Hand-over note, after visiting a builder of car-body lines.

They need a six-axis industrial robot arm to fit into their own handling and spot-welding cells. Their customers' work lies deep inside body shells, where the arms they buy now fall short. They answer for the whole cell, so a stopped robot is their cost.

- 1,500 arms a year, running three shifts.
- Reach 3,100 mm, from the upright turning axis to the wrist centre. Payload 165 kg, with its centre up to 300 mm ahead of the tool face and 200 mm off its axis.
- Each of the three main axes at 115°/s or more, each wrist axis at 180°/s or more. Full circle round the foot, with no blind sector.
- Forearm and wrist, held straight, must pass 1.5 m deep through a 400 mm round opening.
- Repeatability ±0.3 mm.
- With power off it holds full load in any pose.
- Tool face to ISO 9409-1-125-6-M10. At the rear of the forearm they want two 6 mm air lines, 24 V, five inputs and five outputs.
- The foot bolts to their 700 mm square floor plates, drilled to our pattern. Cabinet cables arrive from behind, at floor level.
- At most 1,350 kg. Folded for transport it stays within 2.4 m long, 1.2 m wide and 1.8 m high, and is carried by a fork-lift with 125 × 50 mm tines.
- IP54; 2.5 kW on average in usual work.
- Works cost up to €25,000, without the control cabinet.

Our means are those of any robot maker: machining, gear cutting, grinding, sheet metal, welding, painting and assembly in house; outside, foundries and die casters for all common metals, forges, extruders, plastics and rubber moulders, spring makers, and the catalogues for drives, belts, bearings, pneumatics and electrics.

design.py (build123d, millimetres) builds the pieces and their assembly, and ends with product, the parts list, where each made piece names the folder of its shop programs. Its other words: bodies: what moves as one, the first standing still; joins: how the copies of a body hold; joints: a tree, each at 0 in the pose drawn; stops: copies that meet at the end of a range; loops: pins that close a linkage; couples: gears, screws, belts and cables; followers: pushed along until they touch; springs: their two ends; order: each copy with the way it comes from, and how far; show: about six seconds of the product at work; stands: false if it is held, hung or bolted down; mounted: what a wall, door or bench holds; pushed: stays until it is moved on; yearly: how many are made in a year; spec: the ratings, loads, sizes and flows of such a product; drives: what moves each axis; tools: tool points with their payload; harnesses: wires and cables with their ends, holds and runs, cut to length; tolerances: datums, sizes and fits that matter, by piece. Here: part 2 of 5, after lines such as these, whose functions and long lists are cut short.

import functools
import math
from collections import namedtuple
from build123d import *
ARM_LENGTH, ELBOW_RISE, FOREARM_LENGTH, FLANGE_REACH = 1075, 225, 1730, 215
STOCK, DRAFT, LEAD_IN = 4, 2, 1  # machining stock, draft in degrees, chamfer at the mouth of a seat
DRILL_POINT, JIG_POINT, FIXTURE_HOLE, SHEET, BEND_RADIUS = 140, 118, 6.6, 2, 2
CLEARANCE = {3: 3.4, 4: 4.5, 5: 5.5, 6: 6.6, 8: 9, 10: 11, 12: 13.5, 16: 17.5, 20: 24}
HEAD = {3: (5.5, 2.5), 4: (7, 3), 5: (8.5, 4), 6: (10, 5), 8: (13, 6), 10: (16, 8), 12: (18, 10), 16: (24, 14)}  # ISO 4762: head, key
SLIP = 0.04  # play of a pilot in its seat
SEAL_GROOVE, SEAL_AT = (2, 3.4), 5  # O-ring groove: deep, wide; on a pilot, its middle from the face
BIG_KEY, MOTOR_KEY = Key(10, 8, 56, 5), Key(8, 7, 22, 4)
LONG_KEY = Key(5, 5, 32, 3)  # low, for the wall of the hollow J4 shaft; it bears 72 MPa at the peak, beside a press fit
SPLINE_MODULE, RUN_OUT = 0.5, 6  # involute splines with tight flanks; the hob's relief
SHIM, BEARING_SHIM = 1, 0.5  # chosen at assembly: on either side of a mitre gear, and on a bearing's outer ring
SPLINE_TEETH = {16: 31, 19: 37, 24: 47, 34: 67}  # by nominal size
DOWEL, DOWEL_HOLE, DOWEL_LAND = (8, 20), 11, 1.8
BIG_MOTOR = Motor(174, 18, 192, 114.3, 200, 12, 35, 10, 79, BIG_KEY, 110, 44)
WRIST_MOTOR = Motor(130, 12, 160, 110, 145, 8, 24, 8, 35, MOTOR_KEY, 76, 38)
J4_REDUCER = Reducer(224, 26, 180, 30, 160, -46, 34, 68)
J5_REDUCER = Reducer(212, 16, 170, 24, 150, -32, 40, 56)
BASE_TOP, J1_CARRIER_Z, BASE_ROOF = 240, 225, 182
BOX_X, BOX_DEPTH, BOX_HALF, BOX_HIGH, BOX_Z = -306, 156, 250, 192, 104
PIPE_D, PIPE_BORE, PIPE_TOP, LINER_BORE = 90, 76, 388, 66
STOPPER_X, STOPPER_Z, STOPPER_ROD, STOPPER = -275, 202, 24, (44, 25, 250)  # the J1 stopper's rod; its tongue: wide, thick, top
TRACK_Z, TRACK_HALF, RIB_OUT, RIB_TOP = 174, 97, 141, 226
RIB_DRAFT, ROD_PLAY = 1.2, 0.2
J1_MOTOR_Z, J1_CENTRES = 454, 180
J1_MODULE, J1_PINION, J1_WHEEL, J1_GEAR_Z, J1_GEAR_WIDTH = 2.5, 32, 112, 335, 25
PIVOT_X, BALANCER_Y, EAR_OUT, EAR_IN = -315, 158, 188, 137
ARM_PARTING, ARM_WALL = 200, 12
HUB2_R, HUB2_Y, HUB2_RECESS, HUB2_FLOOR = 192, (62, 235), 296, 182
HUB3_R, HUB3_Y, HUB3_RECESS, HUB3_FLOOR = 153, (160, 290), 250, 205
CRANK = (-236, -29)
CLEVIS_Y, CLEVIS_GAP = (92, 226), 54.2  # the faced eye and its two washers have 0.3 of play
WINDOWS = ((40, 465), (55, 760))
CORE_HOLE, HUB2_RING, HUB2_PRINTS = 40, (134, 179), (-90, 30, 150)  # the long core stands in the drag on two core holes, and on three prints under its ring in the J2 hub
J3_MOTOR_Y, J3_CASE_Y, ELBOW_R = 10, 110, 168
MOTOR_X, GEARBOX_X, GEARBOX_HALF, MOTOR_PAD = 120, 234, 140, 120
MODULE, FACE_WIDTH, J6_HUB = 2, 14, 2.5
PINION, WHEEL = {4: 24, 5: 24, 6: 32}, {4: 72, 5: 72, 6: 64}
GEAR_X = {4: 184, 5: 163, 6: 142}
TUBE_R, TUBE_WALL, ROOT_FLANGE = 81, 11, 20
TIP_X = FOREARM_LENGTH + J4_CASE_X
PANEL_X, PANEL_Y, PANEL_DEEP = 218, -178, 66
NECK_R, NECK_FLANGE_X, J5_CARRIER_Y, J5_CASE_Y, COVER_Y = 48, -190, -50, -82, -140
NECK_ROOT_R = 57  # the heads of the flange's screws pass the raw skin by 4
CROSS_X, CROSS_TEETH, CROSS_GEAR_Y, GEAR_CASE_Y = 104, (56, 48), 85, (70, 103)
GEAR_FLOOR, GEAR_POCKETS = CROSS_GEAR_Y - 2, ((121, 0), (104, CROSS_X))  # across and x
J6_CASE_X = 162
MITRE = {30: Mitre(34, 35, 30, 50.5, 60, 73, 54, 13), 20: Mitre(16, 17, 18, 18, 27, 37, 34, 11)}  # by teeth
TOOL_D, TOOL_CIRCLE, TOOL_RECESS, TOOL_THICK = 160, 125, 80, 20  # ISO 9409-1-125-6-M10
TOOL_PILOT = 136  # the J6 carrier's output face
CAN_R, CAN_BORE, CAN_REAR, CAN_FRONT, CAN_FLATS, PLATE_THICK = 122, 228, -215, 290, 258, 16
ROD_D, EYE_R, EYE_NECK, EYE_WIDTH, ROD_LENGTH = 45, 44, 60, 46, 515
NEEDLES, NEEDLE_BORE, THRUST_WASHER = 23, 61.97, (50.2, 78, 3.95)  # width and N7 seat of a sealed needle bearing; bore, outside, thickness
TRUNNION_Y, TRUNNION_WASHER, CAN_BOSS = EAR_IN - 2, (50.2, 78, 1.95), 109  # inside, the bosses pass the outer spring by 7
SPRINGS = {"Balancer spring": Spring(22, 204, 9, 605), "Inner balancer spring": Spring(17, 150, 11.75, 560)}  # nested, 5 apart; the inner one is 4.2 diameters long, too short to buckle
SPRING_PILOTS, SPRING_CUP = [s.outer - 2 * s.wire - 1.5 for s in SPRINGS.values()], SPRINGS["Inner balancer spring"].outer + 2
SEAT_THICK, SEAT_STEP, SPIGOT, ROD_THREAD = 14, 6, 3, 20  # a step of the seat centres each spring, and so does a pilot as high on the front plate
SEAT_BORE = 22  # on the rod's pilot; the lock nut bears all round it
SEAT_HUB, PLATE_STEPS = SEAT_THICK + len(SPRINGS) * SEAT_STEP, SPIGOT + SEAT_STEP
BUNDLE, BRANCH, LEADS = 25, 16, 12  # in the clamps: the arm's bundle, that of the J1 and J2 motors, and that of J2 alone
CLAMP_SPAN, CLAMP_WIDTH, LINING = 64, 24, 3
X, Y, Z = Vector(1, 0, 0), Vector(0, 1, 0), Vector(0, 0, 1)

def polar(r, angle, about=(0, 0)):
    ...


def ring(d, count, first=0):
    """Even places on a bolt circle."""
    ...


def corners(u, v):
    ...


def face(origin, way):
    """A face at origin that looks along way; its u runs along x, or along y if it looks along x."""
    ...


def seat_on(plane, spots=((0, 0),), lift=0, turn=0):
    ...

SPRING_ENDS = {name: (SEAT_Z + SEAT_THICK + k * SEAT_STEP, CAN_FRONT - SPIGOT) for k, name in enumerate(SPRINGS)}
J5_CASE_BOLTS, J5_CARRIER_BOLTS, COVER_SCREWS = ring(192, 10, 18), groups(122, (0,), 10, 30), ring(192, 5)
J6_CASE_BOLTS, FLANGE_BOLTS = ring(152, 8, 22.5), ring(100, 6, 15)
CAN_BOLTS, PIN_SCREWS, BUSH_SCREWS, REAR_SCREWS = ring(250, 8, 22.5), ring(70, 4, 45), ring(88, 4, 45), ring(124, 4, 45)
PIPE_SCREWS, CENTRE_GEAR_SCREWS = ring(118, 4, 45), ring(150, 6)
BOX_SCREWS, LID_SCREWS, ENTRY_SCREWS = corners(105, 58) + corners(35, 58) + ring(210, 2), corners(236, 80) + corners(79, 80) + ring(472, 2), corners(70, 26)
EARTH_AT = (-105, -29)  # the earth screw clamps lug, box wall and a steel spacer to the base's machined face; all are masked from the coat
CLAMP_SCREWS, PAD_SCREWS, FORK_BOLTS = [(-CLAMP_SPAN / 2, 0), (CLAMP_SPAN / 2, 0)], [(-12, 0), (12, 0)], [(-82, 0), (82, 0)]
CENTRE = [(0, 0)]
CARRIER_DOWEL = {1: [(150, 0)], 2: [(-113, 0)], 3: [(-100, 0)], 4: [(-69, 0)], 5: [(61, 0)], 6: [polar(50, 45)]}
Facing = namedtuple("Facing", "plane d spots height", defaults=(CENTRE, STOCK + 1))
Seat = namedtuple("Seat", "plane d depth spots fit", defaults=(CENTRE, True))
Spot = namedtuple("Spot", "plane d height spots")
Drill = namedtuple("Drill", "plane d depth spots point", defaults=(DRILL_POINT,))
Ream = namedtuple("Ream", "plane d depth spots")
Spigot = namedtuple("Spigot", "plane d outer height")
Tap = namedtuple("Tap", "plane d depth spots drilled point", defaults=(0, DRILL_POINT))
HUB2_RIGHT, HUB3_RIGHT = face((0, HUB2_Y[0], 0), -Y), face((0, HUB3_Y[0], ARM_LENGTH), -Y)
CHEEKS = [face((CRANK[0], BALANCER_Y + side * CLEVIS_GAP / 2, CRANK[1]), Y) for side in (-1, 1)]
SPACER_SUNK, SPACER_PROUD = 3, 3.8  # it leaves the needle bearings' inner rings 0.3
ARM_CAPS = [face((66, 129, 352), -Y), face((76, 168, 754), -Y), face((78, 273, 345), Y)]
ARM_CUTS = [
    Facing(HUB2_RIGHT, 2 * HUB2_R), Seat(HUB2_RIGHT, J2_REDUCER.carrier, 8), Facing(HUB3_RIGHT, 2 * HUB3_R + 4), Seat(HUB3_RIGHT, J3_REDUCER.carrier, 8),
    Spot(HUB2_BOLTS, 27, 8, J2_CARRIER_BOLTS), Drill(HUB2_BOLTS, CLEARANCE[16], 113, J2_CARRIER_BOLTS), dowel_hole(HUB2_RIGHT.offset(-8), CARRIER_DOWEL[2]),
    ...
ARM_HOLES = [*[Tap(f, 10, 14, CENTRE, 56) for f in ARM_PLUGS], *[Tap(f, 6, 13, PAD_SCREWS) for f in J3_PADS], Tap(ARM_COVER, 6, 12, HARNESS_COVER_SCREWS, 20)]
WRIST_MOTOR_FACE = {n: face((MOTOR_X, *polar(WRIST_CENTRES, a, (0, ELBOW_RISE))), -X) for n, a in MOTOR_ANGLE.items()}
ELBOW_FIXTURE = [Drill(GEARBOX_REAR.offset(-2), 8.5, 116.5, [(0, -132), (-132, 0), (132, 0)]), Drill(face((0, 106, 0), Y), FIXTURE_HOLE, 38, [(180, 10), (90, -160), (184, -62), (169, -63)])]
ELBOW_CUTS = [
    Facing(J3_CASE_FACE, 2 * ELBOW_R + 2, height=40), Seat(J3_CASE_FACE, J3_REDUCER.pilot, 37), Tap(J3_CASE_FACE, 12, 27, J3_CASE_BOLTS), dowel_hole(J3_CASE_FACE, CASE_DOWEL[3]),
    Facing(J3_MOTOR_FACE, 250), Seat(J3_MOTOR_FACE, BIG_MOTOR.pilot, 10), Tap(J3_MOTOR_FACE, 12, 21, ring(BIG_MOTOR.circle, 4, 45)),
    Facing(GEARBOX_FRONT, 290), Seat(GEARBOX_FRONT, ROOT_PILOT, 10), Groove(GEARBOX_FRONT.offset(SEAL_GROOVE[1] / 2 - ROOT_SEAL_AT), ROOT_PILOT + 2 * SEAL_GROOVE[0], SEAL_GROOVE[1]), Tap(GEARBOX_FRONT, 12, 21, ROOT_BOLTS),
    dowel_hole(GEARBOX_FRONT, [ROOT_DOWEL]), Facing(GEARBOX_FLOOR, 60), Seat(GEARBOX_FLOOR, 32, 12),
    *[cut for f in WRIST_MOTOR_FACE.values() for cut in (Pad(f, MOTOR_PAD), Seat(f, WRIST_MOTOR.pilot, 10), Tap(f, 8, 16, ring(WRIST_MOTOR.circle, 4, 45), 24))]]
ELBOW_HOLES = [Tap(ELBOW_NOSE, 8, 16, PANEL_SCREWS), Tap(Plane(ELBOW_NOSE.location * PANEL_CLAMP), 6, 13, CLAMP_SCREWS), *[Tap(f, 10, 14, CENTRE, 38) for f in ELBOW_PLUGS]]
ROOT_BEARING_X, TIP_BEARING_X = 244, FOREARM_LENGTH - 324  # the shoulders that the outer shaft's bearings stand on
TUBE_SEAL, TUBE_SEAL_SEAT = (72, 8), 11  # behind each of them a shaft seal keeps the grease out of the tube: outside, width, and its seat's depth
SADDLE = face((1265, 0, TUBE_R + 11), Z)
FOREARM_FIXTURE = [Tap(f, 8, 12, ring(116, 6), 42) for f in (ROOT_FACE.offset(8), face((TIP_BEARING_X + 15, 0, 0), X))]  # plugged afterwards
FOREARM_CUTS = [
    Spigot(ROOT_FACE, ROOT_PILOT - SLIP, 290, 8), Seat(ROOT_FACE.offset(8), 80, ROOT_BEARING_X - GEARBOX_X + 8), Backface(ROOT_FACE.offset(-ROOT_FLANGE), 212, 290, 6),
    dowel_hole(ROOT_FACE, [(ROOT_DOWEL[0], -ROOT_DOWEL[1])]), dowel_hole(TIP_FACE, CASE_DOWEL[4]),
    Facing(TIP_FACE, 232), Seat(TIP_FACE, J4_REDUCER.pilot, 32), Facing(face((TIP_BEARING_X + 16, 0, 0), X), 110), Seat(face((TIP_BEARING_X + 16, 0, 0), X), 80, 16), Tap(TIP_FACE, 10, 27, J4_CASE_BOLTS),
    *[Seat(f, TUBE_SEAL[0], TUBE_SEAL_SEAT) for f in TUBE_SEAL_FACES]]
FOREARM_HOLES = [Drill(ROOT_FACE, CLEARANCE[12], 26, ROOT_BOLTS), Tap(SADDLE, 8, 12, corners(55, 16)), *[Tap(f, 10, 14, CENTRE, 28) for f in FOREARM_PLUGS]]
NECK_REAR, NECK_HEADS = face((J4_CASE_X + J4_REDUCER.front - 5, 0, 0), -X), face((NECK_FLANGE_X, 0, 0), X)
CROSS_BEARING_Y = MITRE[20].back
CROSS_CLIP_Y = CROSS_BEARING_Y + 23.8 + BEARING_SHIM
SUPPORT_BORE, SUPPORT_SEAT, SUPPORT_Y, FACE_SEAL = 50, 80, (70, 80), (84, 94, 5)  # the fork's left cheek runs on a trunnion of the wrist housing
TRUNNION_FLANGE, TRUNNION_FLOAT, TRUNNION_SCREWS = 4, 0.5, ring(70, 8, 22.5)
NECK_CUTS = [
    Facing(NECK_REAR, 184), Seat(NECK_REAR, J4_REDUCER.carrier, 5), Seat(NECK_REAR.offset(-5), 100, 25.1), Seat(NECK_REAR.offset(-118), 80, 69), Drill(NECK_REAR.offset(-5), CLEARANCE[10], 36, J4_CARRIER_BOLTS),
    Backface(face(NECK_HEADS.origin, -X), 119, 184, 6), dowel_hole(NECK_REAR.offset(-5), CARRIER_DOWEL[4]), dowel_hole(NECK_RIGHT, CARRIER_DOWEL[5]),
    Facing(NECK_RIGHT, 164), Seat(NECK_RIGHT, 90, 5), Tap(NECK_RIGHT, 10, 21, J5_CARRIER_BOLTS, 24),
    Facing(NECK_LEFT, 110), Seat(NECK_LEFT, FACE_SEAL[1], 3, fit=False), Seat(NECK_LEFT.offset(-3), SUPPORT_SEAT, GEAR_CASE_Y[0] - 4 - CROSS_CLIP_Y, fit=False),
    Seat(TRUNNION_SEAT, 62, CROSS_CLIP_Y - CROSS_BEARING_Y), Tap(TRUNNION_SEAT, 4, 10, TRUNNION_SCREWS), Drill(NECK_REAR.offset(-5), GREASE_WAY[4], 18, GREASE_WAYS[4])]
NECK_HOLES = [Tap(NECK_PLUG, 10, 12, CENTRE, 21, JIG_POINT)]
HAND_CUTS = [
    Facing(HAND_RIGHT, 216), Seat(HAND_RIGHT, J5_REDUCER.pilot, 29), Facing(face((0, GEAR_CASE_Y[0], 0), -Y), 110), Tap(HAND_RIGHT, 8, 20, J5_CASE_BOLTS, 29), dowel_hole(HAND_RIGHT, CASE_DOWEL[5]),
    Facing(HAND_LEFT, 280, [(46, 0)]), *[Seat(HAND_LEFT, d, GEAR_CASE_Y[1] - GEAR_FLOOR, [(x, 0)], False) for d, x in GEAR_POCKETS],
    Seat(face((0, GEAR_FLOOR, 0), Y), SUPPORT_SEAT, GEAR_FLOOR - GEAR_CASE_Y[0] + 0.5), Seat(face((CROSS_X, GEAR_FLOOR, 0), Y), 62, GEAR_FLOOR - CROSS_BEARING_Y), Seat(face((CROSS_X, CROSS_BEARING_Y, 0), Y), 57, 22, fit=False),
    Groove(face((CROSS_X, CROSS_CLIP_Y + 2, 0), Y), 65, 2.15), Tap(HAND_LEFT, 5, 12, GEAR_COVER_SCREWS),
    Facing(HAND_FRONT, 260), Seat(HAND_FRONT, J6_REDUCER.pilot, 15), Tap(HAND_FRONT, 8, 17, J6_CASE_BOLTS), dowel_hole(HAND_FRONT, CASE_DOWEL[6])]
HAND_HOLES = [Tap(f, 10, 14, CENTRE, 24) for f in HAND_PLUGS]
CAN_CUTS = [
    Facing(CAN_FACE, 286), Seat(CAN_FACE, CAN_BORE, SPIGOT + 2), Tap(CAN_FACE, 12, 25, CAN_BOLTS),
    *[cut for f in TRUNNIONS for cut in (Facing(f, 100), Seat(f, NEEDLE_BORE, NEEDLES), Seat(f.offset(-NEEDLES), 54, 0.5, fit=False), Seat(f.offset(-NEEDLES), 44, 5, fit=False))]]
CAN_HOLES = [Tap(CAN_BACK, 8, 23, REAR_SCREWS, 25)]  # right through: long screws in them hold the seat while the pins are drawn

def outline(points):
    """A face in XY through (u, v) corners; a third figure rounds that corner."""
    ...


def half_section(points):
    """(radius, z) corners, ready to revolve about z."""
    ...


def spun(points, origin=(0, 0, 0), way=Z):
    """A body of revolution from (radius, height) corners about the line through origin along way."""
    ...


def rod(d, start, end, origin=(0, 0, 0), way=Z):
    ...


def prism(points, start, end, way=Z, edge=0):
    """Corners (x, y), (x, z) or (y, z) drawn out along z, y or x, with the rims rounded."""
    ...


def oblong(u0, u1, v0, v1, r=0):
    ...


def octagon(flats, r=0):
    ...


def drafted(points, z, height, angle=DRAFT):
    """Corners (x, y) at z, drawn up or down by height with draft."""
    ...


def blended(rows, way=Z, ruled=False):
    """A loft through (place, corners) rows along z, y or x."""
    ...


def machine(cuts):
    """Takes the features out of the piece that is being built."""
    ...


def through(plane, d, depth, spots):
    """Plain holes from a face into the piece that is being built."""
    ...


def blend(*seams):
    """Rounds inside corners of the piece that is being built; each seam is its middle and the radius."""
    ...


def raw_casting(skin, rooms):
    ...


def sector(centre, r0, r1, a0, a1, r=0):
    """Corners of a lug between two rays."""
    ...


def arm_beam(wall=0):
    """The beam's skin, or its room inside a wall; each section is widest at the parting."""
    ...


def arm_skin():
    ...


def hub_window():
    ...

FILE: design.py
@functools.cache
def arm_rooms():
    top = (0, 0, ARM_LENGTH)
    with BuildPart() as room:
        add(arm_beam(ARM_WALL))
        add([rod(2 * HUB2_R - 30, 0, 300, way=Y), rod(2 * HUB3_R - 10, 0, 300, top, Y)], mode=Mode.SUBTRACT)
        add(prism(oblong(-300, 300, -20, 90), 0, 300, Y), mode=Mode.SUBTRACT)
        add(prism(oblong(-300, 300, ARM_LENGTH - 95, ARM_LENGTH + 20), 0, 300, Y), mode=Mode.SUBTRACT)
        add(spun(oblong(*HUB2_RING, 90, 168, 10), way=Y).rotate(Axis.Y, 90))
        for x, z in WINDOWS:
            add(prism(oblong(x - 32, x + 32, z - 70, z + 70, 31), 240, 330, Y))
        add([f * spun([(0, -30), (CORE_HOLE / 2 - 2, -30), (CORE_HOLE / 2 - 4, 45), (0, 45)]) for f in ARM_CAPS])
        add([HUB2_RIGHT.location * Location((*polar(161, a), 0), (0, 0, a)) * drafted(oblong(-13, 13, -33, 33, 12), -45, 90, 1.5) for a in HUB2_PRINTS])
        add(hub_window())
    with BuildPart() as slot:
        add(prism(oblong(-320, -100, -160, 160), BALANCER_Y - CLEVIS_GAP / 2, BALANCER_Y + CLEVIS_GAP / 2, Y))
        add(rod(2 * HUB2_R - 4, 0, 300, way=Y), mode=Mode.SUBTRACT)
        add(rod(250, 0, 300, (CRANK[0], 0, CRANK[1]), Y), mode=Mode.INTERSECT)
        add([rod(76, -2.5, 2.5, f.origin, Y) for f in CHEEKS], mode=Mode.SUBTRACT)  # stock under the thrust washers
    hollows = [spun([(0, 30), (92, 30), (88, HUB2_FLOOR - 30, 12), (0, HUB2_FLOOR - 30)], way=Y), spun([(0, 130), (80, 130), (76, HUB3_FLOOR - 6, 10), (0, HUB3_FLOOR - 6)], top, Y)]
    return [room.part, slot.part, *hollows]


def make_lower_arm():
    with BuildPart() as arm:
        add(raw_casting(arm_skin(), arm_rooms()))
        machine(ARM_CUTS + ARM_HOLES)
    return arm.part


@functools.cache
def elbow_skin():
    square = lambda r, half=GEARBOX_HALF: oblong(-half, half, ELBOW_RISE - half, ELBOW_RISE + half, r)
    with BuildPart() as skin:
        add(spun([(0, J3_MOTOR_Y - STOCK), (120, J3_MOTOR_Y - STOCK), (137, 25, 8), (ELBOW_R - 6, 32, 24), (ELBOW_R, J3_CASE_Y + STOCK), (0, J3_CASE_Y + STOCK)], way=Y))
        add(prism([(10, -160), (112, -122, 120), (PANEL_X, -22, 50), (PANEL_X, 170), (MOTOR_X + 4, 200), (10, 158)], 16, 106, Y, 10))  # neck
        add(prism(square(26), MOTOR_X + 2, 178, X))
        add([f * prism(oblong(-MOTOR_PAD / 2, MOTOR_PAD / 2, -MOTOR_PAD / 2, MOTOR_PAD / 2, 9), -3, STOCK) for f in WRIST_MOTOR_FACE.values()])
        add(face((162, -GEARBOX_HALF, ELBOW_RISE - 4), -Y) * drafted(oblong(-14, 14, -48, 48, 5), -1, 3, 15))  # pad for the foundry's marks
        add(blended([(178, square(26)), (196, square(62)), (216, square(136))], X))
        add(rod(2 * GEARBOX_HALF - 1, 200, GEARBOX_X + STOCK, (0, 0, ELBOW_RISE), X))
        add(blended([(y, sector((0, 0), 176, r, 0, wide, 4)) for y, r, wide in ((90, 216, 16), (108, 216, 16), (140, 226, 12), (164, 226, 12))], Y, True))  # J3 stop lug
    return skin.part


@functools.cache
def elbow_rooms():
    centre = (0, 0, ELBOW_RISE)
    with BuildPart() as gears:
        add(blended([(MOTOR_X + 18, oblong(-122, 122, ELBOW_RISE - 122, ELBOW_RISE + 122, 40)), (180, oblong(-120, 120, ELBOW_RISE - 120, ELBOW_RISE + 120, 44)), (202, oblong(-104, 104, ELBOW_RISE - 104, ELBOW_RISE + 104, 44))], X, True))
        add(rod(160, 190, GEARBOX_X + 30, centre, X))
        for f in WRIST_MOTOR_FACE.values():
            add([rod(100, -22, 30, f.origin, -X), rod(42, -94, -60, f.origin, -X)])
        add(rod(52, MOTOR_X, MOTOR_X + 18 + STOCK, centre, X), mode=Mode.SUBTRACT)
    drum = spun([(0, -20), (52, -20), (52, 33, 5), (129, 34, 4), (133, J3_CASE_Y + 30), (0, J3_CASE_Y + 30)], way=Y)
    with BuildPart() as pocket:
        add(prism([(100, -72), (150, -58, 20), (194, -10, 30), (194, 72, 10), (100, 72)], -20, 72, Y, 4))
        add(prism([(44, 90), (110, 90), (110, 182, 8), (44, 158)], -20, 72, Y, 4))
        add(rod(296, -30, 80, way=Y).rotate(Axis.Y, 180), mode=Mode.SUBTRACT)
    return [gears.part, drum, *pocket.solids()]


def make_elbow_housing():
    with BuildPart() as elbow:
        add(raw_casting(elbow_skin(), elbow_rooms()))
        machine(ELBOW_FIXTURE + ELBOW_CUTS + ELBOW_HOLES)
    return elbow.part


@functools.cache
def forearm_skin():
    rear, heads, bell = GEARBOX_X - STOCK, GEARBOX_X + ROOT_FLANGE + 2.5, J4_REDUCER.flange / 2
    with BuildPart() as skin:
        add(spun([(0, GEARBOX_X - 8), (89, GEARBOX_X - 8), (90, rear), (GEARBOX_HALF - 2, rear), (GEARBOX_HALF - 2, heads, 4), (TUBE_R + 9, heads, 16), (TUBE_R + 1, heads + 70, 200), (TUBE_R, TIP_X - 135, 80),
                  (bell - 2, TIP_X - 55, 40), (bell, TIP_X + STOCK), (0, TIP_X + STOCK)], way=X))
        saddle = drafted(oblong(SADDLE.origin.X - 78, SADDLE.origin.X + 110, -34, 34, 12), 60, SADDLE.origin.Z - 60, 6)
        add(saddle.fillet(3, saddle.edges().group_by(Axis.Z)[-1]))
        blend((1262, -32, 74, 12))
    return skin.part


@functools.cache
def forearm_rooms():
    inside, neck = TUBE_R - TUBE_WALL, TUBE_SEAL[0] / 2 - 3
    return [spun([(0, GEARBOX_X - 50), (neck, GEARBOX_X - 50), (neck, ROOT_BEARING_X + 15), (inside, ROOT_BEARING_X + 16, 14), (inside, TIP_X - 135, 40), (inside + 12, TIP_BEARING_X - 15, 10), (neck, TIP_BEARING_X - 15),
                  (neck, TIP_BEARING_X + 19), (50, TIP_BEARING_X + 19), (54, TIP_BEARING_X + 15), (84, TIP_BEARING_X + 15, 3), (86, TIP_X + 40), (0, TIP_X + 40)], way=X)]


def make_forearm():
    with BuildPart() as forearm:
        add(raw_casting(forearm_skin(), forearm_rooms()))
        machine(FOREARM_FIXTURE + FOREARM_CUTS + FOREARM_HOLES)
    return forearm.part


@functools.cache
def neck_skin():
    rear = NECK_REAR.origin.X - STOCK
    with BuildPart() as skin:
        add(spun([(0, rear), (88, rear), (88, NECK_FLANGE_X + 2.5, 5), (NECK_ROOT_R, NECK_FLANGE_X + 2.5, 2), (NECK_ROOT_R, -146, 30), (NECK_R + 2, -122, 30), (NECK_R, -100), (NECK_R, 0), (0, 0)], way=X).rotate(Axis.X, 90))
        add(spun([(0, J5_CARRIER_Y - STOCK), (77, J5_CARRIER_Y - STOCK), (77, -32, 4), (51, -32, 4), (51, GEAR_CASE_Y[0] - 1 + STOCK), (0, GEAR_CASE_Y[0] - 1 + STOCK)], way=Y))
    return skin.part


@functools.cache
def neck_rooms():
    with BuildPart() as room:
        add(spun([(0, -260), (44, -260), (44, -150), (42, -120), (42, -107), (36, -84), (36, -46), (41, -45), (41, -12), (0, -12)], way=X).rotate(Axis.X, 90))
        add(spun([(0, -80), (42, -80), (42, 30, 6), (28, 31), (28, 100), (0, 100)], way=Y))
    return [room.part]


def make_wrist_housing():
    with BuildPart() as neck:
        add(raw_casting(neck_skin(), neck_rooms()))
        machine(NECK_CUTS + NECK_HOLES)
    return neck.part


def gear_case_outline(front):
    return [(front, -69, 5), (front, 69, 5), (-44, 69, 20), (-70, 36, 20), (-70, -36, 20), (-44, -69, 20)]


@functools.cache
def hand_skin():
    front = J6_CASE_X + STOCK
    with BuildPart() as skin:
        add(spun([(0, 92), (30, 92), (84, 136, 14), (86, front), (0, front)], way=X).rotate(Axis.X, 90))
        add(prism([(150, -62), (150, 62), (112, 62, 20), (66, 0, 34), (112, -62, 20)], -60, 74, Y))  # bridge of the fork, cut back to pass the neck
        add(spun([(0, -10), (34, -10), (35.5, 4), (40, 24), (40, GEAR_CASE_Y[0] + 2), (0, GEAR_CASE_Y[0] + 2)], (CROSS_X, 0, 0), Y))  # boss of the front cross shaft
        add(rod(162, J5_CARRIER_Y - 4, -29, way=Y), mode=Mode.SUBTRACT)
        add(spun([(0, J5_CASE_Y - STOCK), (106, J5_CASE_Y - STOCK), (106, J5_CARRIER_Y - 4, 4), (0, J5_CARRIER_Y - 4)], way=Y).rotate(Axis.Y, 180))  # ring that carries the J5 reducer
        add(prism([(40, -94), (front - 2, -76), (front - 2, 76), (40, 94)], J5_CASE_Y + 2, J5_CARRIER_Y - 6, Y, 4))
        add(prism(gear_case_outline(front + 1), GEAR_CASE_Y[0], GEAR_CASE_Y[1] + STOCK, Y, 3))
        add(rod(106, GEAR_CASE_Y[0] - 3, GEAR_CASE_Y[0] + 1, way=Y))  # stock on the face seal's track
    return skin.part


@functools.cache
def hand_rooms():
    with BuildPart() as room:
        add([rod(d - 6, GEAR_FLOOR + 3, 130, (x, 0, 0), Y) for d, x in GEAR_POCKETS])
        add([rod(SUPPORT_SEAT - 7, 50, 100, way=Y), rod(52, 4, 100, (CROSS_X, 0, 0), Y)])
        add([rod(62, CROSS_X + 4, J6_CASE_X + 30, way=X), prism(oblong(102, 135, -36, 36, 12), -62, 1, Y, 5)])
    return [room.part, rod(J5_REDUCER.pilot - 9, J5_CASE_Y - 30, J5_CARRIER_Y, way=Y)]


def make_tilting_body():
    with BuildPart() as hand:
        add(raw_casting(hand_skin(), hand_rooms()))
        machine(HAND_CUTS + HAND_HOLES)
    return hand.part


@functools.cache
def can_skin():
    with BuildPart() as skin:
        add(spun([(0, CAN_REAR), (78, CAN_REAR), (82, CAN_REAR + 6), (104, CAN_REAR + 8, 14), (CAN_R, CAN_REAR + 55, 20), (CAN_R, CAN_FRONT - 20), (0, CAN_FRONT - 20)]))
        add(prism(octagon(CAN_FLATS, 24), CAN_FRONT - 60, CAN_FRONT + STOCK, edge=3))
        add([spun([(0, 96), (48, 96), (45, TRUNNION_Y + STOCK), (0, TRUNNION_Y + STOCK)], way=Y * side) for side in (-1, 1)])
        blend((-122, 0, 230, 7), (-47, 113, 0, 12), (-47, -113, 0, 12))
    return skin.part


@functools.cache
def can_rooms():
    inside = CAN_R - 10
    with BuildPart() as room:
        add(spun([(0, CAN_REAR - 40), (50, CAN_REAR - 40), (50, CAN_REAR + 20), (99, CAN_REAR + 20, 10), (inside, CAN_REAR + 54, 12), (inside, CAN_FRONT - 70), (CAN_BORE / 2 - STOCK, CAN_FRONT - 50), (CAN_BORE / 2 - STOCK, CAN_FRONT + 40), (0, CAN_FRONT + 40)]))
        add([spun([(0, CAN_BOSS), (36, CAN_BOSS), (56, inside + 2), (0, inside + 2)], way=Y * side) for side in (-1, 1)], mode=Mode.SUBTRACT)
    return [room.part]


def make_balancer_canister():
    with BuildPart() as can:
        add(raw_casting(can_skin(), can_rooms()))
        machine(CAN_CUTS + CAN_HOLES)
    return can.part



Round = namedtuple("Round", "outside inside grooves holes keyseats keyway teeth threads splines splined", defaults=((), (), (), (), None, None, (), (), None))
Teeth = namedtuple("Teeth", "module count backlash start end")
Spline = namedtuple("Spline", "size tip clip end")  # from the tip past the circlip's face to its end, where the relief begins
EDGE, BACKLASH = 0.5, 0.06
WIDE_BACKLASH = 0.15  # off each gear of a pair that runs in two castings with a reducer between them: their centres may close by 0.41
CIRCLIP = {16: (15.2, 1), 19: (18, 1.2), 24: (22.9, 1.2), 34: (32.3, 1.5), 50: (47, 2), 55: (52, 2), 90: (86.5, 3)}  # DIN 471: groove, thickness
STUB_COLLAR, STUB_SPIGOT, SEAL_COLLAR, SPACER_LENGTH = 8, 30, 22, 103
SHAFT_TUBE = {4: (58, 3), 5: (38, 3), 6: (19, 3)}
SHAFT_D = {4: 58, 5: 38, 6: 20 - SLIP}  # the collars of the shafts' ends; the inner shaft's slides through its steady bearing
STEADY, STEADY_WAY, SLEEVE_LENGTH, JOURNAL_LENGTH, JOURNAL_COLLAR = (20, 26, 20), 27, 50, 30, 12  # the inner shaft's steady bearing: bore, outside, width; the bore that it passes on the way to its seat
Combined = namedtuple("Combined", "bore outside length thrust head washer")
COMBINED = Combined(17, 26, 25, 30, 9, 3)  # NKX 17: needles in the seat, and in its head a thrust ball bearing with both its own raceways
# Each long shaft is located at the wrist and floats at the elbow, since the aluminium forearm grows more than they do.
SHAFT_ENDS = {4: (GEAR_X[4] - 2.5, TIP_BEARING_X + 74), 5: (GEAR_X[5] - 5, FOREARM_LENGTH - MITRE[20].back - COMBINED.head), 6: (MOTOR_X + 8, FOREARM_LENGTH - 14)}
NEEDLE_SEAT, END_PLAY = 74, 0.05  # the inner shaft's bearings in the middle shaft's front end
PIN_HEAD, PIN_BODY, PIN_COLLAR, PIN_JOURNAL = (90, 10), 50 - SLIP, 46, 40
BUSH_D, BUSH_COLLAR, BUSH_LENGTH = 64, (104, 14), 110
WIPER, BUSH_NIPPLE = (53, 4), face((0, BUSH_COLLAR[0] / 2, 5.5), Y)  # the nipple feeds a chamber behind the wiper


def stepped(start, *steps, inside=False):
    """(radius, z) corners of steps (diameter, up to z), with a lead-in on every edge that stands out."""
    way, points = (1 if inside else -1), []
    for k, (d, end) in enumerate(steps):
        first, last = (min(EDGE, (steps[i][0] - d) * way / 2) if 0 <= i < len(steps) else EDGE for i in (k - 1, k + 1))
        points += [(d / 2 + way * first, start), (d / 2, start + EDGE)] if first > 0 else [(d / 2, start)]
        points += [(d / 2, end - EDGE), (d / 2 + way * last, end)] if last > 0 else [(d / 2, end)]
        start = end
    return list(dict.fromkeys((round(r, 6), z) for r, z in points))


def bored(start, *steps):
    return stepped(start, *steps, inside=True)


def clip_groove(d, at, way):
    """The groove of a circlip that bears on a face at that height and lies on that side of it."""
    root, thick = CIRCLIP[d]
    return (root, *sorted((at, at + way * (thick + (0.1 if thick < 2 else 0.15)))))


def spline_d(size, height=1):
    """The diameter so many modules over a spline's pitch line."""
    return SPLINE_MODULE * (SPLINE_TEETH[size] + 2 * height)


def grooves_of(shape):
    """All grooves of a turned piece: each spline has one for its circlip, and a relief."""
    found = list(shape.grooves)
    for size, tip, clip, end in shape.splines:
        way = math.copysign(1, end - tip)
        found += [clip_groove(size, clip, -way), (spline_d(size, -1.3), *sorted((end, end + way * RUN_OUT)))]
    return found


def mitre_seat(count, apex=0):
    """The spline that takes a mitre gear, and the shaft's steps up to its shoulder."""
    m = MITRE[count]
    clip = apex + m.floor - SHIM
    return Spline(m.spline, clip - CIRCLIP[m.spline][1] - 2, clip, apex + m.splined), [(spline_d(m.spline), apex + m.splined + RUN_OUT), (m.pilot, apex + m.back)]


def mitre_shaft(count, *steps, splines=()):
    spline, seat = mitre_seat(count)
    return Round(stepped(spline.tip, *seat, *steps), splines=[spline, *splines])


def spigot_d(axis):
    d, wall = SHAFT_TUBE[axis]
    return d - 2 * wall - 0.2


def stub(axis, *steps, collar=STUB_COLLAR, bores=(), **more):
    """A shaft end: its steps, then the collar and spigot that are welded into the tube. The last of its bores runs through."""
    end = steps[-1][1] + collar
    inside = bores and bored(0, *bores[:-1], (bores[-1], end + STUB_SPIGOT))
    return Round(stepped(0, *steps, (SHAFT_D[axis], end), (spigot_d(axis), end + STUB_SPIGOT)), inside, **more)


def shaft_middle(axis, *steps):
    """The outside of a piece that is welded in between two tubes, about its own middle."""
    half = steps[-1][1]
    return stepped(-half - STUB_SPIGOT, (spigot_d(axis), -half), *steps, (spigot_d(axis), half + STUB_SPIGOT))


def mitre_stub(axis, count, length, *steps, **more):
    spline, (teeth, (pilot, _)) = mitre_seat(count, SHAFT_ENDS[axis][1] - FOREARM_LENGTH)
    return stub(axis, teeth, (pilot, length), *steps, splines=[spline], **more)


def spur(count, start, end, bore, key, before=(), after=(), module=MODULE, first=None, inside=None, backlash=BACKLASH):
    first = start if first is None else first
    steps = [*before, (module * (count + 2), end), *after]
    return Round(stepped(first, *steps), inside or bored(first, (bore, steps[-1][1])), keyway=key and (key, bore), teeth=Teeth(module, count, backlash, start, end))


def splined_spur(count, size, **hubs):
    return spur(count, 0, FACE_WIDTH, spline_d(size, -1), None, **hubs)._replace(splined=size)


def sunk_screws(size, seat, top, spots):
    return [Spot(face((0, 0, seat), Z), HEAD[size][0] + 1.5, top - seat + 1, spots), Drill(face((0, 0, seat), Z), CLEARANCE[size], seat + 1, spots)]


def pin(shoulder, bearings, *tip):
    """A pin for needle bearings. Grease goes down its middle and out under each inner ring's hole; the nipple's thread also takes the puller."""
    head, middles = face((0, 0, -PIN_HEAD[1]), -Z), [shoulder + NEEDLES * (k + 0.5) for k in range(bearings)]
    return Round(stepped(-PIN_HEAD[1], (PIN_HEAD[0], 0), (PIN_BODY, shoulder - 1), (PIN_COLLAR, shoulder), (PIN_JOURNAL, shoulder + bearings * NEEDLES), *tip),
                 holes=[Drill(head, CLEARANCE[8], PIN_HEAD[1] + 1, PIN_SCREWS), Tap(head, 10, 16, CENTRE, PIN_HEAD[1] + middles[-1] + 3),
                        *[Drill(face((PIN_JOURNAL / 2, 0, z), X), 3, 18, CENTRE) for z in middles]])


J1_TEETH_AT = J1_MOTOR_Z - J1_GEAR_Z - J1_GEAR_WIDTH - 2
J1_GEAR_TOP, J1_BEARING_Z = J1_GEAR_Z + J1_GEAR_WIDTH, 275
COVER_HIGH = J5_CASE_Y - J5_REDUCER.thick - COVER_Y
TOOL_FACE = face((0, 0, TOOL_THICK), Z)
CLAMPED_BY = {  # holes that are drilled first, and hold the piece on the mill
    "Centre gear": [Drill(face((0, 0, J1_GEAR_WIDTH), Z), FIXTURE_HOLE, J1_GEAR_WIDTH + 1, ring(220, 4))],
    "Tool flange": [Tap(TOOL_FACE, 10, TOOL_THICK + 4, ring(TOOL_CIRCLE, 6, 30))]}

ROUND = {
    "Cable pipe": Round(stepped(J1_CARRIER_Z - 10, (PIPE_D - SLIP, J1_CARRIER_Z), (134, J1_CARRIER_Z + 8), (96, J1_BEARING_Z), (PIPE_D, PIPE_TOP)),
                        bored(J1_CARRIER_Z - 10, (PIPE_BORE, PIPE_TOP)),
                        [clip_groove(PIPE_D, J1_GEAR_TOP, 1), (PIPE_D - 2 * SEAL_GROOVE[0], *[J1_CARRIER_Z - SEAL_AT + side * SEAL_GROOVE[1] / 2 for side in (-1, 1)])], [Drill(face((0, 0, J1_CARRIER_Z), -Z), CLEARANCE[6], 9, PIPE_SCREWS)]),
    "Pipe liner": Round(stepped(BASE_ROOF + 4, (PIPE_BORE - 0.4, PIPE_TOP - 40), (PIPE_BORE + 0.08, PIPE_TOP), (PIPE_D - 2, PIPE_TOP + 6)),
                        [(LINER_BORE / 2 + flare, z) for flare, z in ((3.5, BASE_ROOF + 4), (1, BASE_ROOF + 9), (0, BASE_ROOF + 20), (0, PIPE_TOP - 16), (2, PIPE_TOP - 4), (5, PIPE_TOP + 3), (9, PIPE_TOP + 6))]),
    "Stopper rod": Round(stepped(-RIB_OUT - 6, (STOPPER_ROD, RIB_OUT + 6)), grooves=[clip_groove(STOPPER_ROD, side * (RIB_OUT + ROD_PLAY), side) for side in (-1, 1)]),
    "Centre gear": spur(J1_WHEEL, 0, J1_GEAR_WIDTH, 125, None, module=J1_MODULE, backlash=WIDE_BACKLASH, inside=bored(0, (125, J1_GEAR_WIDTH)))._replace(holes=sunk_screws(8, 16, J1_GEAR_WIDTH, CENTRE_GEAR_SCREWS) + CLAMPED_BY["Centre gear"]),
    "J1 pinion": spur(J1_PINION, J1_TEETH_AT, J1_TEETH_AT + 29, 35, BIG_KEY, [(58, J1_TEETH_AT)], module=J1_MODULE, backlash=WIDE_BACKLASH, first=BIG_MOTOR.shoulder, inside=bored(BIG_MOTOR.shoulder, (35.02, 103), (46, J1_TEETH_AT + 29))),
    **{f"J{n} pinion": spur(PINION[n], x - MOTOR_X - 1, x - MOTOR_X + 15, 24, MOTOR_KEY, [(40, x - MOTOR_X - 1)], first=WRIST_MOTOR.shoulder, inside=bored(WRIST_MOTOR.shoulder, (24.02, x - MOTOR_X + 15))) for n, x in GEAR_X.items()},
    "J4 wheel": spur(WHEEL[4], 0, FACE_WIDTH, 55, LONG_KEY, after=[(78, 20), (72, 39), (63, 44)], inside=bored(0, (71, 4), (54.98, 44))),
    "J5 wheel": splined_spur(WHEEL[5], 34, after=[(48, 16), (39.5, 18.5)]),
    "J6 wheel": splined_spur(WHEEL[6], 19, before=[(28, 0)], first=-J6_HUB),
    "Transfer gear": splined_spur(CROSS_TEETH[0], 24, before=[(34, 0)], first=-3, backlash=WIDE_BACKLASH),
    "Front transfer gear": splined_spur(CROSS_TEETH[1], 24, before=[(34, 0)], first=-3, backlash=WIDE_BACKLASH),
    "J4 rear shaft end": stub(4, (55, 59.5), collar=SEAL_COLLAR, bores=[(47, 12.5), 40], grooves=[clip_groove(55, 6.5, -1)], keyseats=[(LONG_KEY, 30)]),
    "J4 front shaft end": stub(4, (50, 74), collar=SEAL_COLLAR, bores=[(47, 4), (42, 16), 40], grooves=[clip_groove(50, 14, -1)], keyseats=[(LONG_KEY, 35)]),
    "J5 rear shaft end": stub(5, (spline_d(34), 23.5), (35, 30.5), collar=20, bores=[(28, 4), STEADY_WAY], splines=[Spline(34, 0, 5, 23.5 - RUN_OUT)]),
    "J5 front shaft end": mitre_stub(5, 30, 176, (40, 216), bores=[(COMBINED.outside, COMBINED.length - COMBINED.head + 1), (25.02, NEEDLE_SEAT), 22]),
    "J6 rear shaft end": stub(6, (15, 8.5), (spline_d(19), 28), collar=20, splines=[Spline(19, 8.5, 28 - FACE_WIDTH - J6_HUB, 28 - RUN_OUT)]),
    "J6 front shaft end": mitre_stub(6, 20, SHAFT_ENDS[6][1] - SHAFT_ENDS[5][1] + NEEDLE_SEAT + END_PLAY),
    "J5 steady sleeve": Round(shaft_middle(5, (SHAFT_D[5], SLEEVE_LENGTH / 2)),
                              bored(-SLEEVE_LENGTH / 2 - STUB_SPIGOT, (STEADY_WAY, -STEADY[2] / 2 - 1), (STEADY[1], STEADY[2] / 2), (22, SLEEVE_LENGTH / 2 + STUB_SPIGOT))),
    "J6 steady journal": Round(shaft_middle(6, (SHAFT_TUBE[6][0], -JOURNAL_LENGTH / 2), (STEADY[0], JOURNAL_LENGTH / 2), (SHAFT_TUBE[6][0], JOURNAL_LENGTH / 2 + JOURNAL_COLLAR))),
    "Bearing spacer": Round(stepped(0, (44, SPACER_LENGTH)), bored(0, (36, SPACER_LENGTH))),
    "Cross shaft": mitre_shaft(20, (30, CROSS_BEARING_Y + 23.8), (36, CROSS_GEAR_Y - 3), (spline_d(24), CROSS_GEAR_Y + 17),
                               splines=[Spline(24, CROSS_GEAR_Y + 17, CROSS_GEAR_Y + FACE_WIDTH, CROSS_GEAR_Y - 3 + RUN_OUT)]),
    "J5 trunnion": Round(stepped(CROSS_CLIP_Y, (SUPPORT_SEAT - TRUNNION_FLOAT, CROSS_CLIP_Y + TRUNNION_FLANGE), (56, SUPPORT_Y[0]), (SUPPORT_BORE, CROSS_GEAR_Y - 1)),
                         bored(CROSS_CLIP_Y, (48, CROSS_CLIP_Y + 1), (38, CROSS_GEAR_Y - 1)), [clip_groove(SUPPORT_BORE, SUPPORT_Y[1], 1)],
                         [Drill(face((0, 0, CROSS_CLIP_Y), -Z), 4.8, TRUNNION_FLANGE + 1, TRUNNION_SCREWS)]),
    "Wrist cover": Round([(105.5, 0), (106, EDGE), (106, 22, 8), (89, COVER_HIGH, 10), (80, COVER_HIGH)], [(86, 0), (85, 2), (85, 13), (80, 13), (80, 30), (4.25, 30), (4.25, COVER_HIGH)],
                         holes=[*sunk_screws(6, 19, COVER_HIGH, COVER_SCREWS), Tap(face((0, 0, COVER_HIGH), Z), 10, 16, CENTRE)]),
    "Tool flange": Round(stepped(0, (TOOL_D, TOOL_THICK)), bored(0, (TOOL_PILOT, 3), (50, TOOL_THICK - 8), (TOOL_RECESS, TOOL_THICK)),
                         holes=[*sunk_screws(10, 9.5, TOOL_THICK, FLANGE_BOLTS), *CLAMPED_BY["Tool flange"], Ream(TOOL_FACE, 10, TOOL_THICK + 1, [polar(TOOL_CIRCLE / 2, 0)]),
                                Ream(TOOL_FACE, DOWEL[0], TOOL_THICK + 1, CARRIER_DOWEL[6])]),
    "Balancer rod": Round([(8, -26), (ROD_THREAD / 2, -24), (ROD_THREAD / 2, 6), *stepped(6, (SEAT_BORE - SLIP, SEAT_HUB), (ROD_D, ROD_LENGTH)), (ROD_THREAD / 2, ROD_LENGTH), (ROD_THREAD / 2, ROD_LENGTH + 25), (8, ROD_LENGTH + 27)],
                          grooves=[(16.4, 1, 6), (16.4, ROD_LENGTH, ROD_LENGTH + 5)], threads=[(ROD_THREAD, -26, 1), (ROD_THREAD, ROD_LENGTH + 5, ROD_LENGTH + 27)]),
    "Spring seat": Round([(86, 0), (102, SEAT_THICK - 5), *stepped(0, *[(d, SEAT_THICK + k * SEAT_STEP) for k, d in enumerate((204, *SPRING_PILOTS))])[2:]], bored(0, (SEAT_BORE, SEAT_HUB))),
    "Rod bush": Round(stepped(-BUSH_LENGTH, (BUSH_D - SLIP, 0), BUSH_COLLAR), bored(-BUSH_LENGTH, (ROD_D + 0.1, -10), (ROD_D + 3, BUSH_COLLAR[1] - WIPER[1]), (WIPER[0], BUSH_COLLAR[1])),
                      holes=[Drill(face((0, 0, BUSH_COLLAR[1]), Z), CLEARANCE[8], BUSH_COLLAR[1] + 1, BUSH_SCREWS), Tap(BUSH_NIPPLE, 6, 9, CENTRE, 30)]),
    "Pivot pin": pin(EAR_OUT - TRUNNION_Y, 1),
    "Crank pin": pin(CLEVIS_Y[1] - BALANCER_Y - NEEDLES, 2, (PIN_JOURNAL - SLIP, CLEVIS_Y[1] - CLEVIS_Y[0] - 2)),
    "Crank pin spacer": Round(stepped(-SPACER_SUNK, (PIN_BODY, SPACER_PROUD - 1), (PIN_COLLAR, SPACER_PROUD)), bored(-SPACER_SUNK, (PIN_JOURNAL + 0.1, SPACER_PROUD))),
}
TUBE_SPAN = {n: (SHAFT_ENDS[n][0] + ROUND[rear].outside[-1][1] - STUB_SPIGOT, SHAFT_ENDS[n][1] - ROUND[front].outside[-1][1] + STUB_SPIGOT)
             for n, rear, front in ((4, "J4 rear shaft end", "J4 front shaft end"), (5, "J5 rear shaft end", "J5 front shaft end"), (6, "J6 rear shaft end", "J6 front shaft end"))}
STEADY_X = sum(TUBE_SPAN[5]) / 2  # the inner shaft's longer span is 790, and whirls at 4500 rpm; it runs to 1930
TUBES = {"J4 shaft tube": (4, [TUBE_SPAN[4]]),  # the shaft, and from where to where each copy lies
         "J5 shaft tube": (5, [(TUBE_SPAN[5][0], STEADY_X - SLEEVE_LENGTH / 2), (STEADY_X + SLEEVE_LENGTH / 2, TUBE_SPAN[5][1])]),
         "J6 rear shaft tube": (6, [(TUBE_SPAN[6][0], STEADY_X - JOURNAL_LENGTH / 2 - JOURNAL_COLLAR)]),
         "J6 shaft tube": (6, [(STEADY_X + JOURNAL_LENGTH / 2 + JOURNAL_COLLAR, TUBE_SPAN[6][1])])}


def half_tooth(module, count, r, backlash):
    """Half the angle, in degrees, that an involute tooth of 20 degrees fills at radius r."""
    pitch, pressure = module * count / 2, math.radians(20)
    roll = math.acos(min(pitch * math.cos(pressure) / r, 1))
    return math.degrees((math.pi * module / 2 - backlash) / (2 * pitch) + math.tan(pressure) - pressure - math.tan(roll) + roll)


def gear_outline(module, count, backlash):
    pitch = module * count / 2
    root, tip = pitch - 1.25 * module, pitch + module + 0.1
    foot = max(root, pitch * math.cos(math.radians(20)))
    edges = []
    for k in range(count):
        at = lambda r, side, k=k: polar(r, 360 * k / count + side * half_tooth(module, count, r, backlash))
        for side in (-1, 1):
            edges.append(Edge.make_three_point_arc(at(foot, side), at((foot + tip) / 2, side), at(tip, side)))
            if foot > root:
                edges.append(Edge.make_line(at(root, side), at(foot, side)))
        edges += [Edge.make_line(at(tip, -1), at(tip, 1)), Edge.make_line(at(root, 1), at(root, -1, k + 1))]
    return Face(Wire(edges))


def spline_corners(size):
    """The outline that shaft and hub share, from the root of one to the root of the other; a tooth of the shaft stands on +x."""
    count = SPLINE_TEETH[size]
    flank = [(r, half_tooth(SPLINE_MODULE, count, r, 0)) for r in (spline_d(size, h) / 2 for h in (-1.25, 1.25))]
    return [polar(r, 360 * k / count + side * a) for k in range(count) for side in (-1, 1) for r, a in flank[::-side]]


def key_solid(key, d, z, proud=0.0):
    """A key in a shaft of that diameter, on its +x side."""
    return prism(oblong(-key.width / 2, key.width / 2, z - key.length / 2, z + key.length / 2, key.width / 2), d / 2 - key.sunk, d / 2 - key.sunk + key.height + proud, X)


def keyway_reach(key, d):
    return d / 2 + key.height - key.sunk + 0.3


def keyway_solid(key, d, start, end):
    return prism(oblong(0, keyway_reach(key, d), -key.width / 2, key.width / 2), start, end)


def diameter_at(points, z):
    return next(2 * a[0] for a, b in zip(points, points[1:]) if a[1] <= z <= b[1])


def round_piece(shape):
    start, end = shape.outside[0][1], shape.outside[-1][1]
    with BuildPart() as piece:
        revolve(half_section([*shape.outside, *(shape.inside[::-1] or [(0, end), (0, start)])]), Axis.Z)
        for d, low, high in grooves_of(shape):
            revolve(half_section(oblong(d / 2, d / 2 + 2.5, low, high)), Axis.Z, mode=Mode.SUBTRACT)
        machine(shape.holes)
        for size, z in shape.keyseats:
            add(key_solid(size, diameter_at(shape.outside, z), z), mode=Mode.SUBTRACT)
        if shape.keyway:
            add(keyway_solid(*shape.keyway, start, end), mode=Mode.SUBTRACT)
        for spline in shape.splines:
            low, high = sorted((spline.tip, spline.end))
            add(rod(spline_d(spline.size, 2), low, high) - prism(spline_corners(spline.size), low, high), mode=Mode.SUBTRACT, clean=False)
        if shape.splined:
            add(prism(spline_corners(shape.splined), start, end), mode=Mode.SUBTRACT, clean=False)
        if shape.teeth:
            extrude(Pos(0, 0, start - 1) * gear_outline(*shape.teeth[:3]), end - start + 2, Z, mode=Mode.INTERSECT, clean=False)
    return piece.part


def turned(name):
    return round_piece(ROUND[name])


def make_cable_pipe():
    return turned("Cable pipe")


def make_centre_gear():
    return turned("Centre gear")


def make_j1_pinion():
    return turned("J1 pinion")


def make_j4_pinion():
    return turned("J4 pinion")


def make_j5_pinion():
    return turned("J5 pinion")


def make_j6_pinion():
    return turned("J6 pinion")


def make_j4_wheel():
    return turned("J4 wheel")


def make_j5_wheel():
    return turned("J5 wheel")


def make_j6_wheel():
    return turned("J6 wheel")


def make_transfer_gear():
    return turned("Transfer gear")


def make_front_transfer_gear():
    return turned("Front transfer gear")


def make_j4_rear_shaft_end():
    return turned("J4 rear shaft end")


def make_j4_front_shaft_end():
    return turned("J4 front shaft end")


def make_j5_rear_shaft_end():
    return turned("J5 rear shaft end")


def make_j5_front_shaft_end():
    return turned("J5 front shaft end")


def make_j6_rear_shaft_end():
    return turned("J6 rear shaft end")


def make_j6_front_shaft_end():
    return turned("J6 front shaft end")


def make_j5_steady_sleeve():
    return turned("J5 steady sleeve")


def make_j6_steady_journal():
    return turned("J6 steady journal")


def make_j5_trunnion():
    return turned("J5 trunnion")


def make_bearing_spacer():
    return turned("Bearing spacer")


def make_cross_shaft():
    return turned("Cross shaft")


def make_wrist_cover():
    return turned("Wrist cover")


def make_tool_flange():
    return turned("Tool flange")


def make_balancer_rod():
    return turned("Balancer rod")


def make_spring_seat():
    return turned("Spring seat")


def make_rod_bush():
    return turned("Rod bush")


def make_pivot_pin():
    return turned("Pivot pin")


def make_crank_pin():
    return turned("Crank pin")


def make_crank_pin_spacer():
    return turned("Crank pin spacer")


def make_pipe_liner():
    return turned("Pipe liner")


def make_stopper_rod():
    return turned("Stopper rod")


def shaft_tube(name):
    axis, ((start, end), *_) = TUBES[name]
    d, wall = SHAFT_TUBE[axis]
    with BuildPart() as tube:
        with BuildSketch():
            Circle(d / 2)
            Circle(d / 2 - wall, mode=Mode.SUBTRACT)
        extrude(amount=end - start)
    return tube.part


def make_j4_shaft_tube():
    return shaft_tube("J4 shaft tube")


def make_j5_shaft_tube():
    return shaft_tube("J5 shaft tube")


def make_j6_shaft_tube():
    return shaft_tube("J6 shaft tube")


def make_j6_rear_shaft_tube():
    return shaft_tube("J6 rear shaft tube")


# ================================================================ Balancer

PLATE_HOLES = [Tap(face((0, 0, PLATE_THICK), Z), 8, 18, BUSH_SCREWS, PLATE_THICK + PLATE_STEPS + 1)]
PLATE_CUTS = [Spigot(face((0, 0, -SPIGOT), -Z), SPRING_PILOTS[0], 286, SEAT_STEP), Spigot(face((0, 0, 0), -Z), CAN_BORE - 0.2, 286, SPIGOT), Spigot(face((0, 0, -SPIGOT), -Z), SPRING_PILOTS[1], SPRING_CUP, SEAT_STEP),
              Seat(face((0, 0, -PLATE_STEPS), -Z), BUSH_D, PLATE_THICK + PLATE_STEPS + 0.5)]
PLATE_BOLT_HOLES = [Drill(face((0, 0, PLATE_THICK), Z), CLEARANCE[12], PLATE_THICK + PLATE_STEPS + 1, CAN_BOLTS)]
EYE_OUTLINE = [(EYE_R, EYE_R, EYE_R), (-EYE_R, EYE_R, EYE_R), (-EYE_R, -EYE_NECK - STOCK, 14), (EYE_R, -EYE_NECK - STOCK, 14)]
EYE_FORGED = EYE_WIDTH + 3
EYE_END = face((0, -EYE_NECK, 0), -Y)  # faced for the rod's shoulder
EYE_CUTS = [*[Facing(face((0, (EYE_R - EYE_NECK) / 2, side * EYE_WIDTH / 2), Z * side), 140) for side in (-1, 1)], Seat(face((0, 0, EYE_WIDTH / 2), Z), NEEDLE_BORE, EYE_WIDTH + 1),
            Facing(EYE_END, 100)]
EYE_HOLES = [Tap(EYE_END, ROD_THREAD, 38, CENTRE, 44)]


def front_plate_blank():
    with BuildPart() as blank:
        extrude(Pos(0, 0, -PLATE_STEPS) * outline(octagon(CAN_FLATS, 24)), PLATE_THICK + PLATE_STEPS, Z)
        Cylinder(BUSH_D / 2 - 3, 100, mode=Mode.SUBTRACT)
    return blank.part


def make_balancer_front_plate():
    with BuildPart() as plate:
        add(front_plate_blank())
        machine(PLATE_HOLES + PLATE_CUTS + PLATE_BOLT_HOLES)
    return plate.part


def rod_eye_forging():
    with BuildPart() as eye:
        add([drafted(EYE_OUTLINE, 0, side * EYE_FORGED / 2, 5) for side in (-1, 1)])
        add([spun([(0, 4), (25, 4, 5), (27.5, EYE_FORGED / 2), (0, EYE_FORGED / 2)], way=Z * side) for side in (-1, 1)], mode=Mode.SUBTRACT)
    return eye.part


def make_rod_eye():
    with BuildPart() as eye:
        add(rod_eye_forging())
        machine(EYE_CUTS + EYE_HOLES)
    return eye.part


def coil_spring(name):
    size, (start, end) = SPRINGS[name], SPRING_ENDS[name]
    with BuildPart() as spring:
        with BuildSketch():
            Circle(size.outer / 2)
            Circle(size.outer / 2 - size.wire, mode=Mode.SUBTRACT)
        extrude(amount=end - start)
    return spring.part


def make_balancer_spring():
    return coil_spring("Balancer spring")


def make_inner_balancer_spring():
    return coil_spring("Inner balancer spring")


def make_balancer_rear_cover():
    with BuildPart() as cover:
        with BuildSketch():
            Circle(74)
            Circle(3, mode=Mode.SUBTRACT)  # vent
            with Locations(*REAR_SCREWS):
                Circle(CLEARANCE[8] / 2, mode=Mode.SUBTRACT)
        extrude(amount=COVER_PLATE)
    return cover.part


# ================================================================ Sheet metal: each fold is the line of the underside, (x, z)

COVER_PLATE, CLINCH_HOLE = 4, 8.7
GASKET, GASKET_SET, FOAM, FOAM_SET = 1, 0.85, 3, 2  # rubber and foam, free and squeezed
BOX_FRAME = BOX_DEPTH - SHEET - FOAM_SET  # the face that the lid seals on
BOX_INSIDE, BOX_SIDE = BOX_FRAME - SHEET, BOX_HIGH / 2 - BEND_RADIUS - SHEET
BOX_WINDOW, BOX_SPACER = oblong(-88, 88, -47, 47, 14), (6.4, 12)  # a steel spacer under each screw sets the foam's squeeze to a third
POWER_AT, SIGNAL_AT, BATTERY_AT, PLATE_AIR = (0, 30), (0, -30), (-165, 0), [(100, -20), (100, 20)]
SOCKET_SCREWS, BATTERY_SCREWS = corners(62, 16), corners(46, 30)
BOARD_AT, BOARD_SIZE, BOARD_SCREWS = (172, 0), (70, 130), corners(29, 59) + [(-29, 0), (29, 0)]
PANEL_SIDE = Plane((PANEL_Y, 0, 0), Z, -X)
USER_SOCKET_AT, PANEL_AIR = (28, -20), [(-34, -76), (-34, -112)]
PANEL_FRONT, PANEL_KNEE, PANEL_FOOT = 112, (-58, 60), (-130, 10)  # the front's width; from its knee down it slopes back, as a skirt that is welded on
SKIRT_RISE = Vector(0, *PANEL_KNEE) - Vector(0, *PANEL_FOOT)
SKIRT_FACE, SKIRT_CAP, CAP_HOLE = Plane((PANEL_Y, *PANEL_FOOT), X, X.cross(SKIRT_RISE)), (72, 54), 25
BRACKET_CLAMP = Pos(0, 58, SHEET)


def saddle_fold(bundle):
    d = bundle + 2 * LINING - 0.5  # it squeezes its rubber sleeve
    return [(-CLAMP_SPAN / 2 - 10, 0), (-d / 2, 0), (-d / 2, d), (d / 2, d), (d / 2, 0), (CLAMP_SPAN / 2 + 10, 0)]


FOLD = {
    "Connector box": [(-BOX_HALF, BOX_INSIDE), (-BOX_HALF, 0), (BOX_HALF, 0), (BOX_HALF, BOX_INSIDE)],
    "Connector plate": [(-BOX_HIGH / 2, -16), (-BOX_HIGH / 2, 0), (BOX_HIGH / 2, 0), (BOX_HIGH / 2, -16)],
    "Cable clamp": saddle_fold(BUNDLE),
    "Branch clamp": saddle_fold(BRANCH),
    "Motor lead clamp": saddle_fold(LEADS),
    "Elbow panel": [(PANEL_Y + PANEL_FRONT, PANEL_DEEP), (PANEL_Y, PANEL_DEEP), (PANEL_Y, -PANEL_DEEP), (4, -PANEL_DEEP), (4, 0), (98, 0)],
    "Zero mark plate": [(-12, 0), (20, 0), (20, 112)],
}


def fold_section(path):
    """The section of a sheet that is bent square at each corner of its underside."""
    under, over = [], []
    for k, p in enumerate(path):
        ways = [(Vector(*b) - Vector(*a)).normalized() for a, b in zip(path[max(k - 1, 0):k + 1], path[max(k, 1):k + 2])]
        far = Vector(*p) + sum((Z.cross(w) * SHEET for w in ways), Vector())
        radii = (0, 0) if len(ways) == 1 else (BEND_RADIUS + SHEET, BEND_RADIUS)[::round(ways[0].cross(ways[1]).Z)]
        under.append((*p, radii[0]))
        over.append((far.X, far.Y, radii[1]))
    return Plane.XZ * outline(under + over[::-1])


def beside(centre, spots):
    return [(centre[0] + u, centre[1] + v) for u, v in spots]


def make_connector_box():
    with BuildPart() as box:
        extrude(fold_section(FOLD["Connector box"]), BOX_SIDE, both=True)
        wall = Plane.XY.offset(SHEET)
        add(prism(BOX_WINDOW, 0, SHEET), mode=Mode.SUBTRACT)
        through(wall, 4.2, SHEET, beside(BOARD_AT, BOARD_SCREWS))
        through(wall, 7.5, SHEET, [*BOX_SCREWS, EARTH_AT])
    return box.part


def make_box_end():
    with BuildPart() as end:  # top and bottom of the box, welded on all round
        extrude(outline([(-BOX_HALF, 0, BEND_RADIUS + SHEET), (BOX_HALF, 0, BEND_RADIUS + SHEET), (BOX_HALF, BOX_INSIDE), (-BOX_HALF, BOX_INSIDE)]), SHEET, Z)
    return end.part


def box_rim(thickness, hole):
    with BuildPart() as rim:
        with BuildSketch():
            Rectangle(2 * BOX_HALF, 2 * (BOX_SIDE + SHEET))
            RectangleRounded(2 * BOX_HALF - 54, 2 * BOX_SIDE - 50, 6, mode=Mode.SUBTRACT)
            with Locations(*LID_SCREWS):
                Circle(hole / 2, mode=Mode.SUBTRACT)
        extrude(amount=thickness)
    return rim.part


def make_box_frame():
    return box_rim(SHEET, CLINCH_HOLE)


def make_lid_gasket():
    return box_rim(FOAM, CLEARANCE[6])


def make_box_gasket():
    with BuildPart() as gasket:  # between box and base
        extrude(outline(oblong(-119, 119, -68, 68, 12)), FOAM, Z)
        add(prism(BOX_WINDOW, 0, FOAM), mode=Mode.SUBTRACT)
        through(Plane.XY.offset(FOAM), BOX_SPACER[1], FOAM, [*BOX_SCREWS, EARTH_AT])
    return gasket.part


def make_connector_plate():
    with BuildPart() as plate:
        extrude(fold_section(FOLD["Connector plate"]), BOX_HALF, both=True)
        outside = Plane((0, 0, SHEET), -Y, Z)
        for at in (POWER_AT, SIGNAL_AT):
            add(seat_on(outside, [at])[0] * prism(oblong(-52, 52, -18, 18, 3), -SHEET, 0), mode=Mode.SUBTRACT)
            through(outside, CLEARANCE[4], SHEET, beside(at, SOCKET_SCREWS))
        add(seat_on(outside, [BATTERY_AT])[0] * prism(oblong(-39, 39, -39, 39, 6), -SHEET, 0), mode=Mode.SUBTRACT)
        through(outside, CLEARANCE[4], SHEET, beside(BATTERY_AT, BATTERY_SCREWS))
        through(outside, 14.2, SHEET, PLATE_AIR)
        through(outside, 7.5, SHEET, LID_SCREWS)
    return plate.part


def saddle(name):
    with BuildPart() as clamp:
        extrude(fold_section(FOLD[name]), CLAMP_WIDTH / 2, both=True)
        through(Plane.XY.offset(SHEET), 7.5, SHEET, CLAMP_SCREWS)
    return clamp.part


def make_cable_clamp():
    return saddle("Cable clamp")


def make_branch_clamp():
    return saddle("Branch clamp")


def make_motor_lead_clamp():
    return saddle("Motor lead clamp")
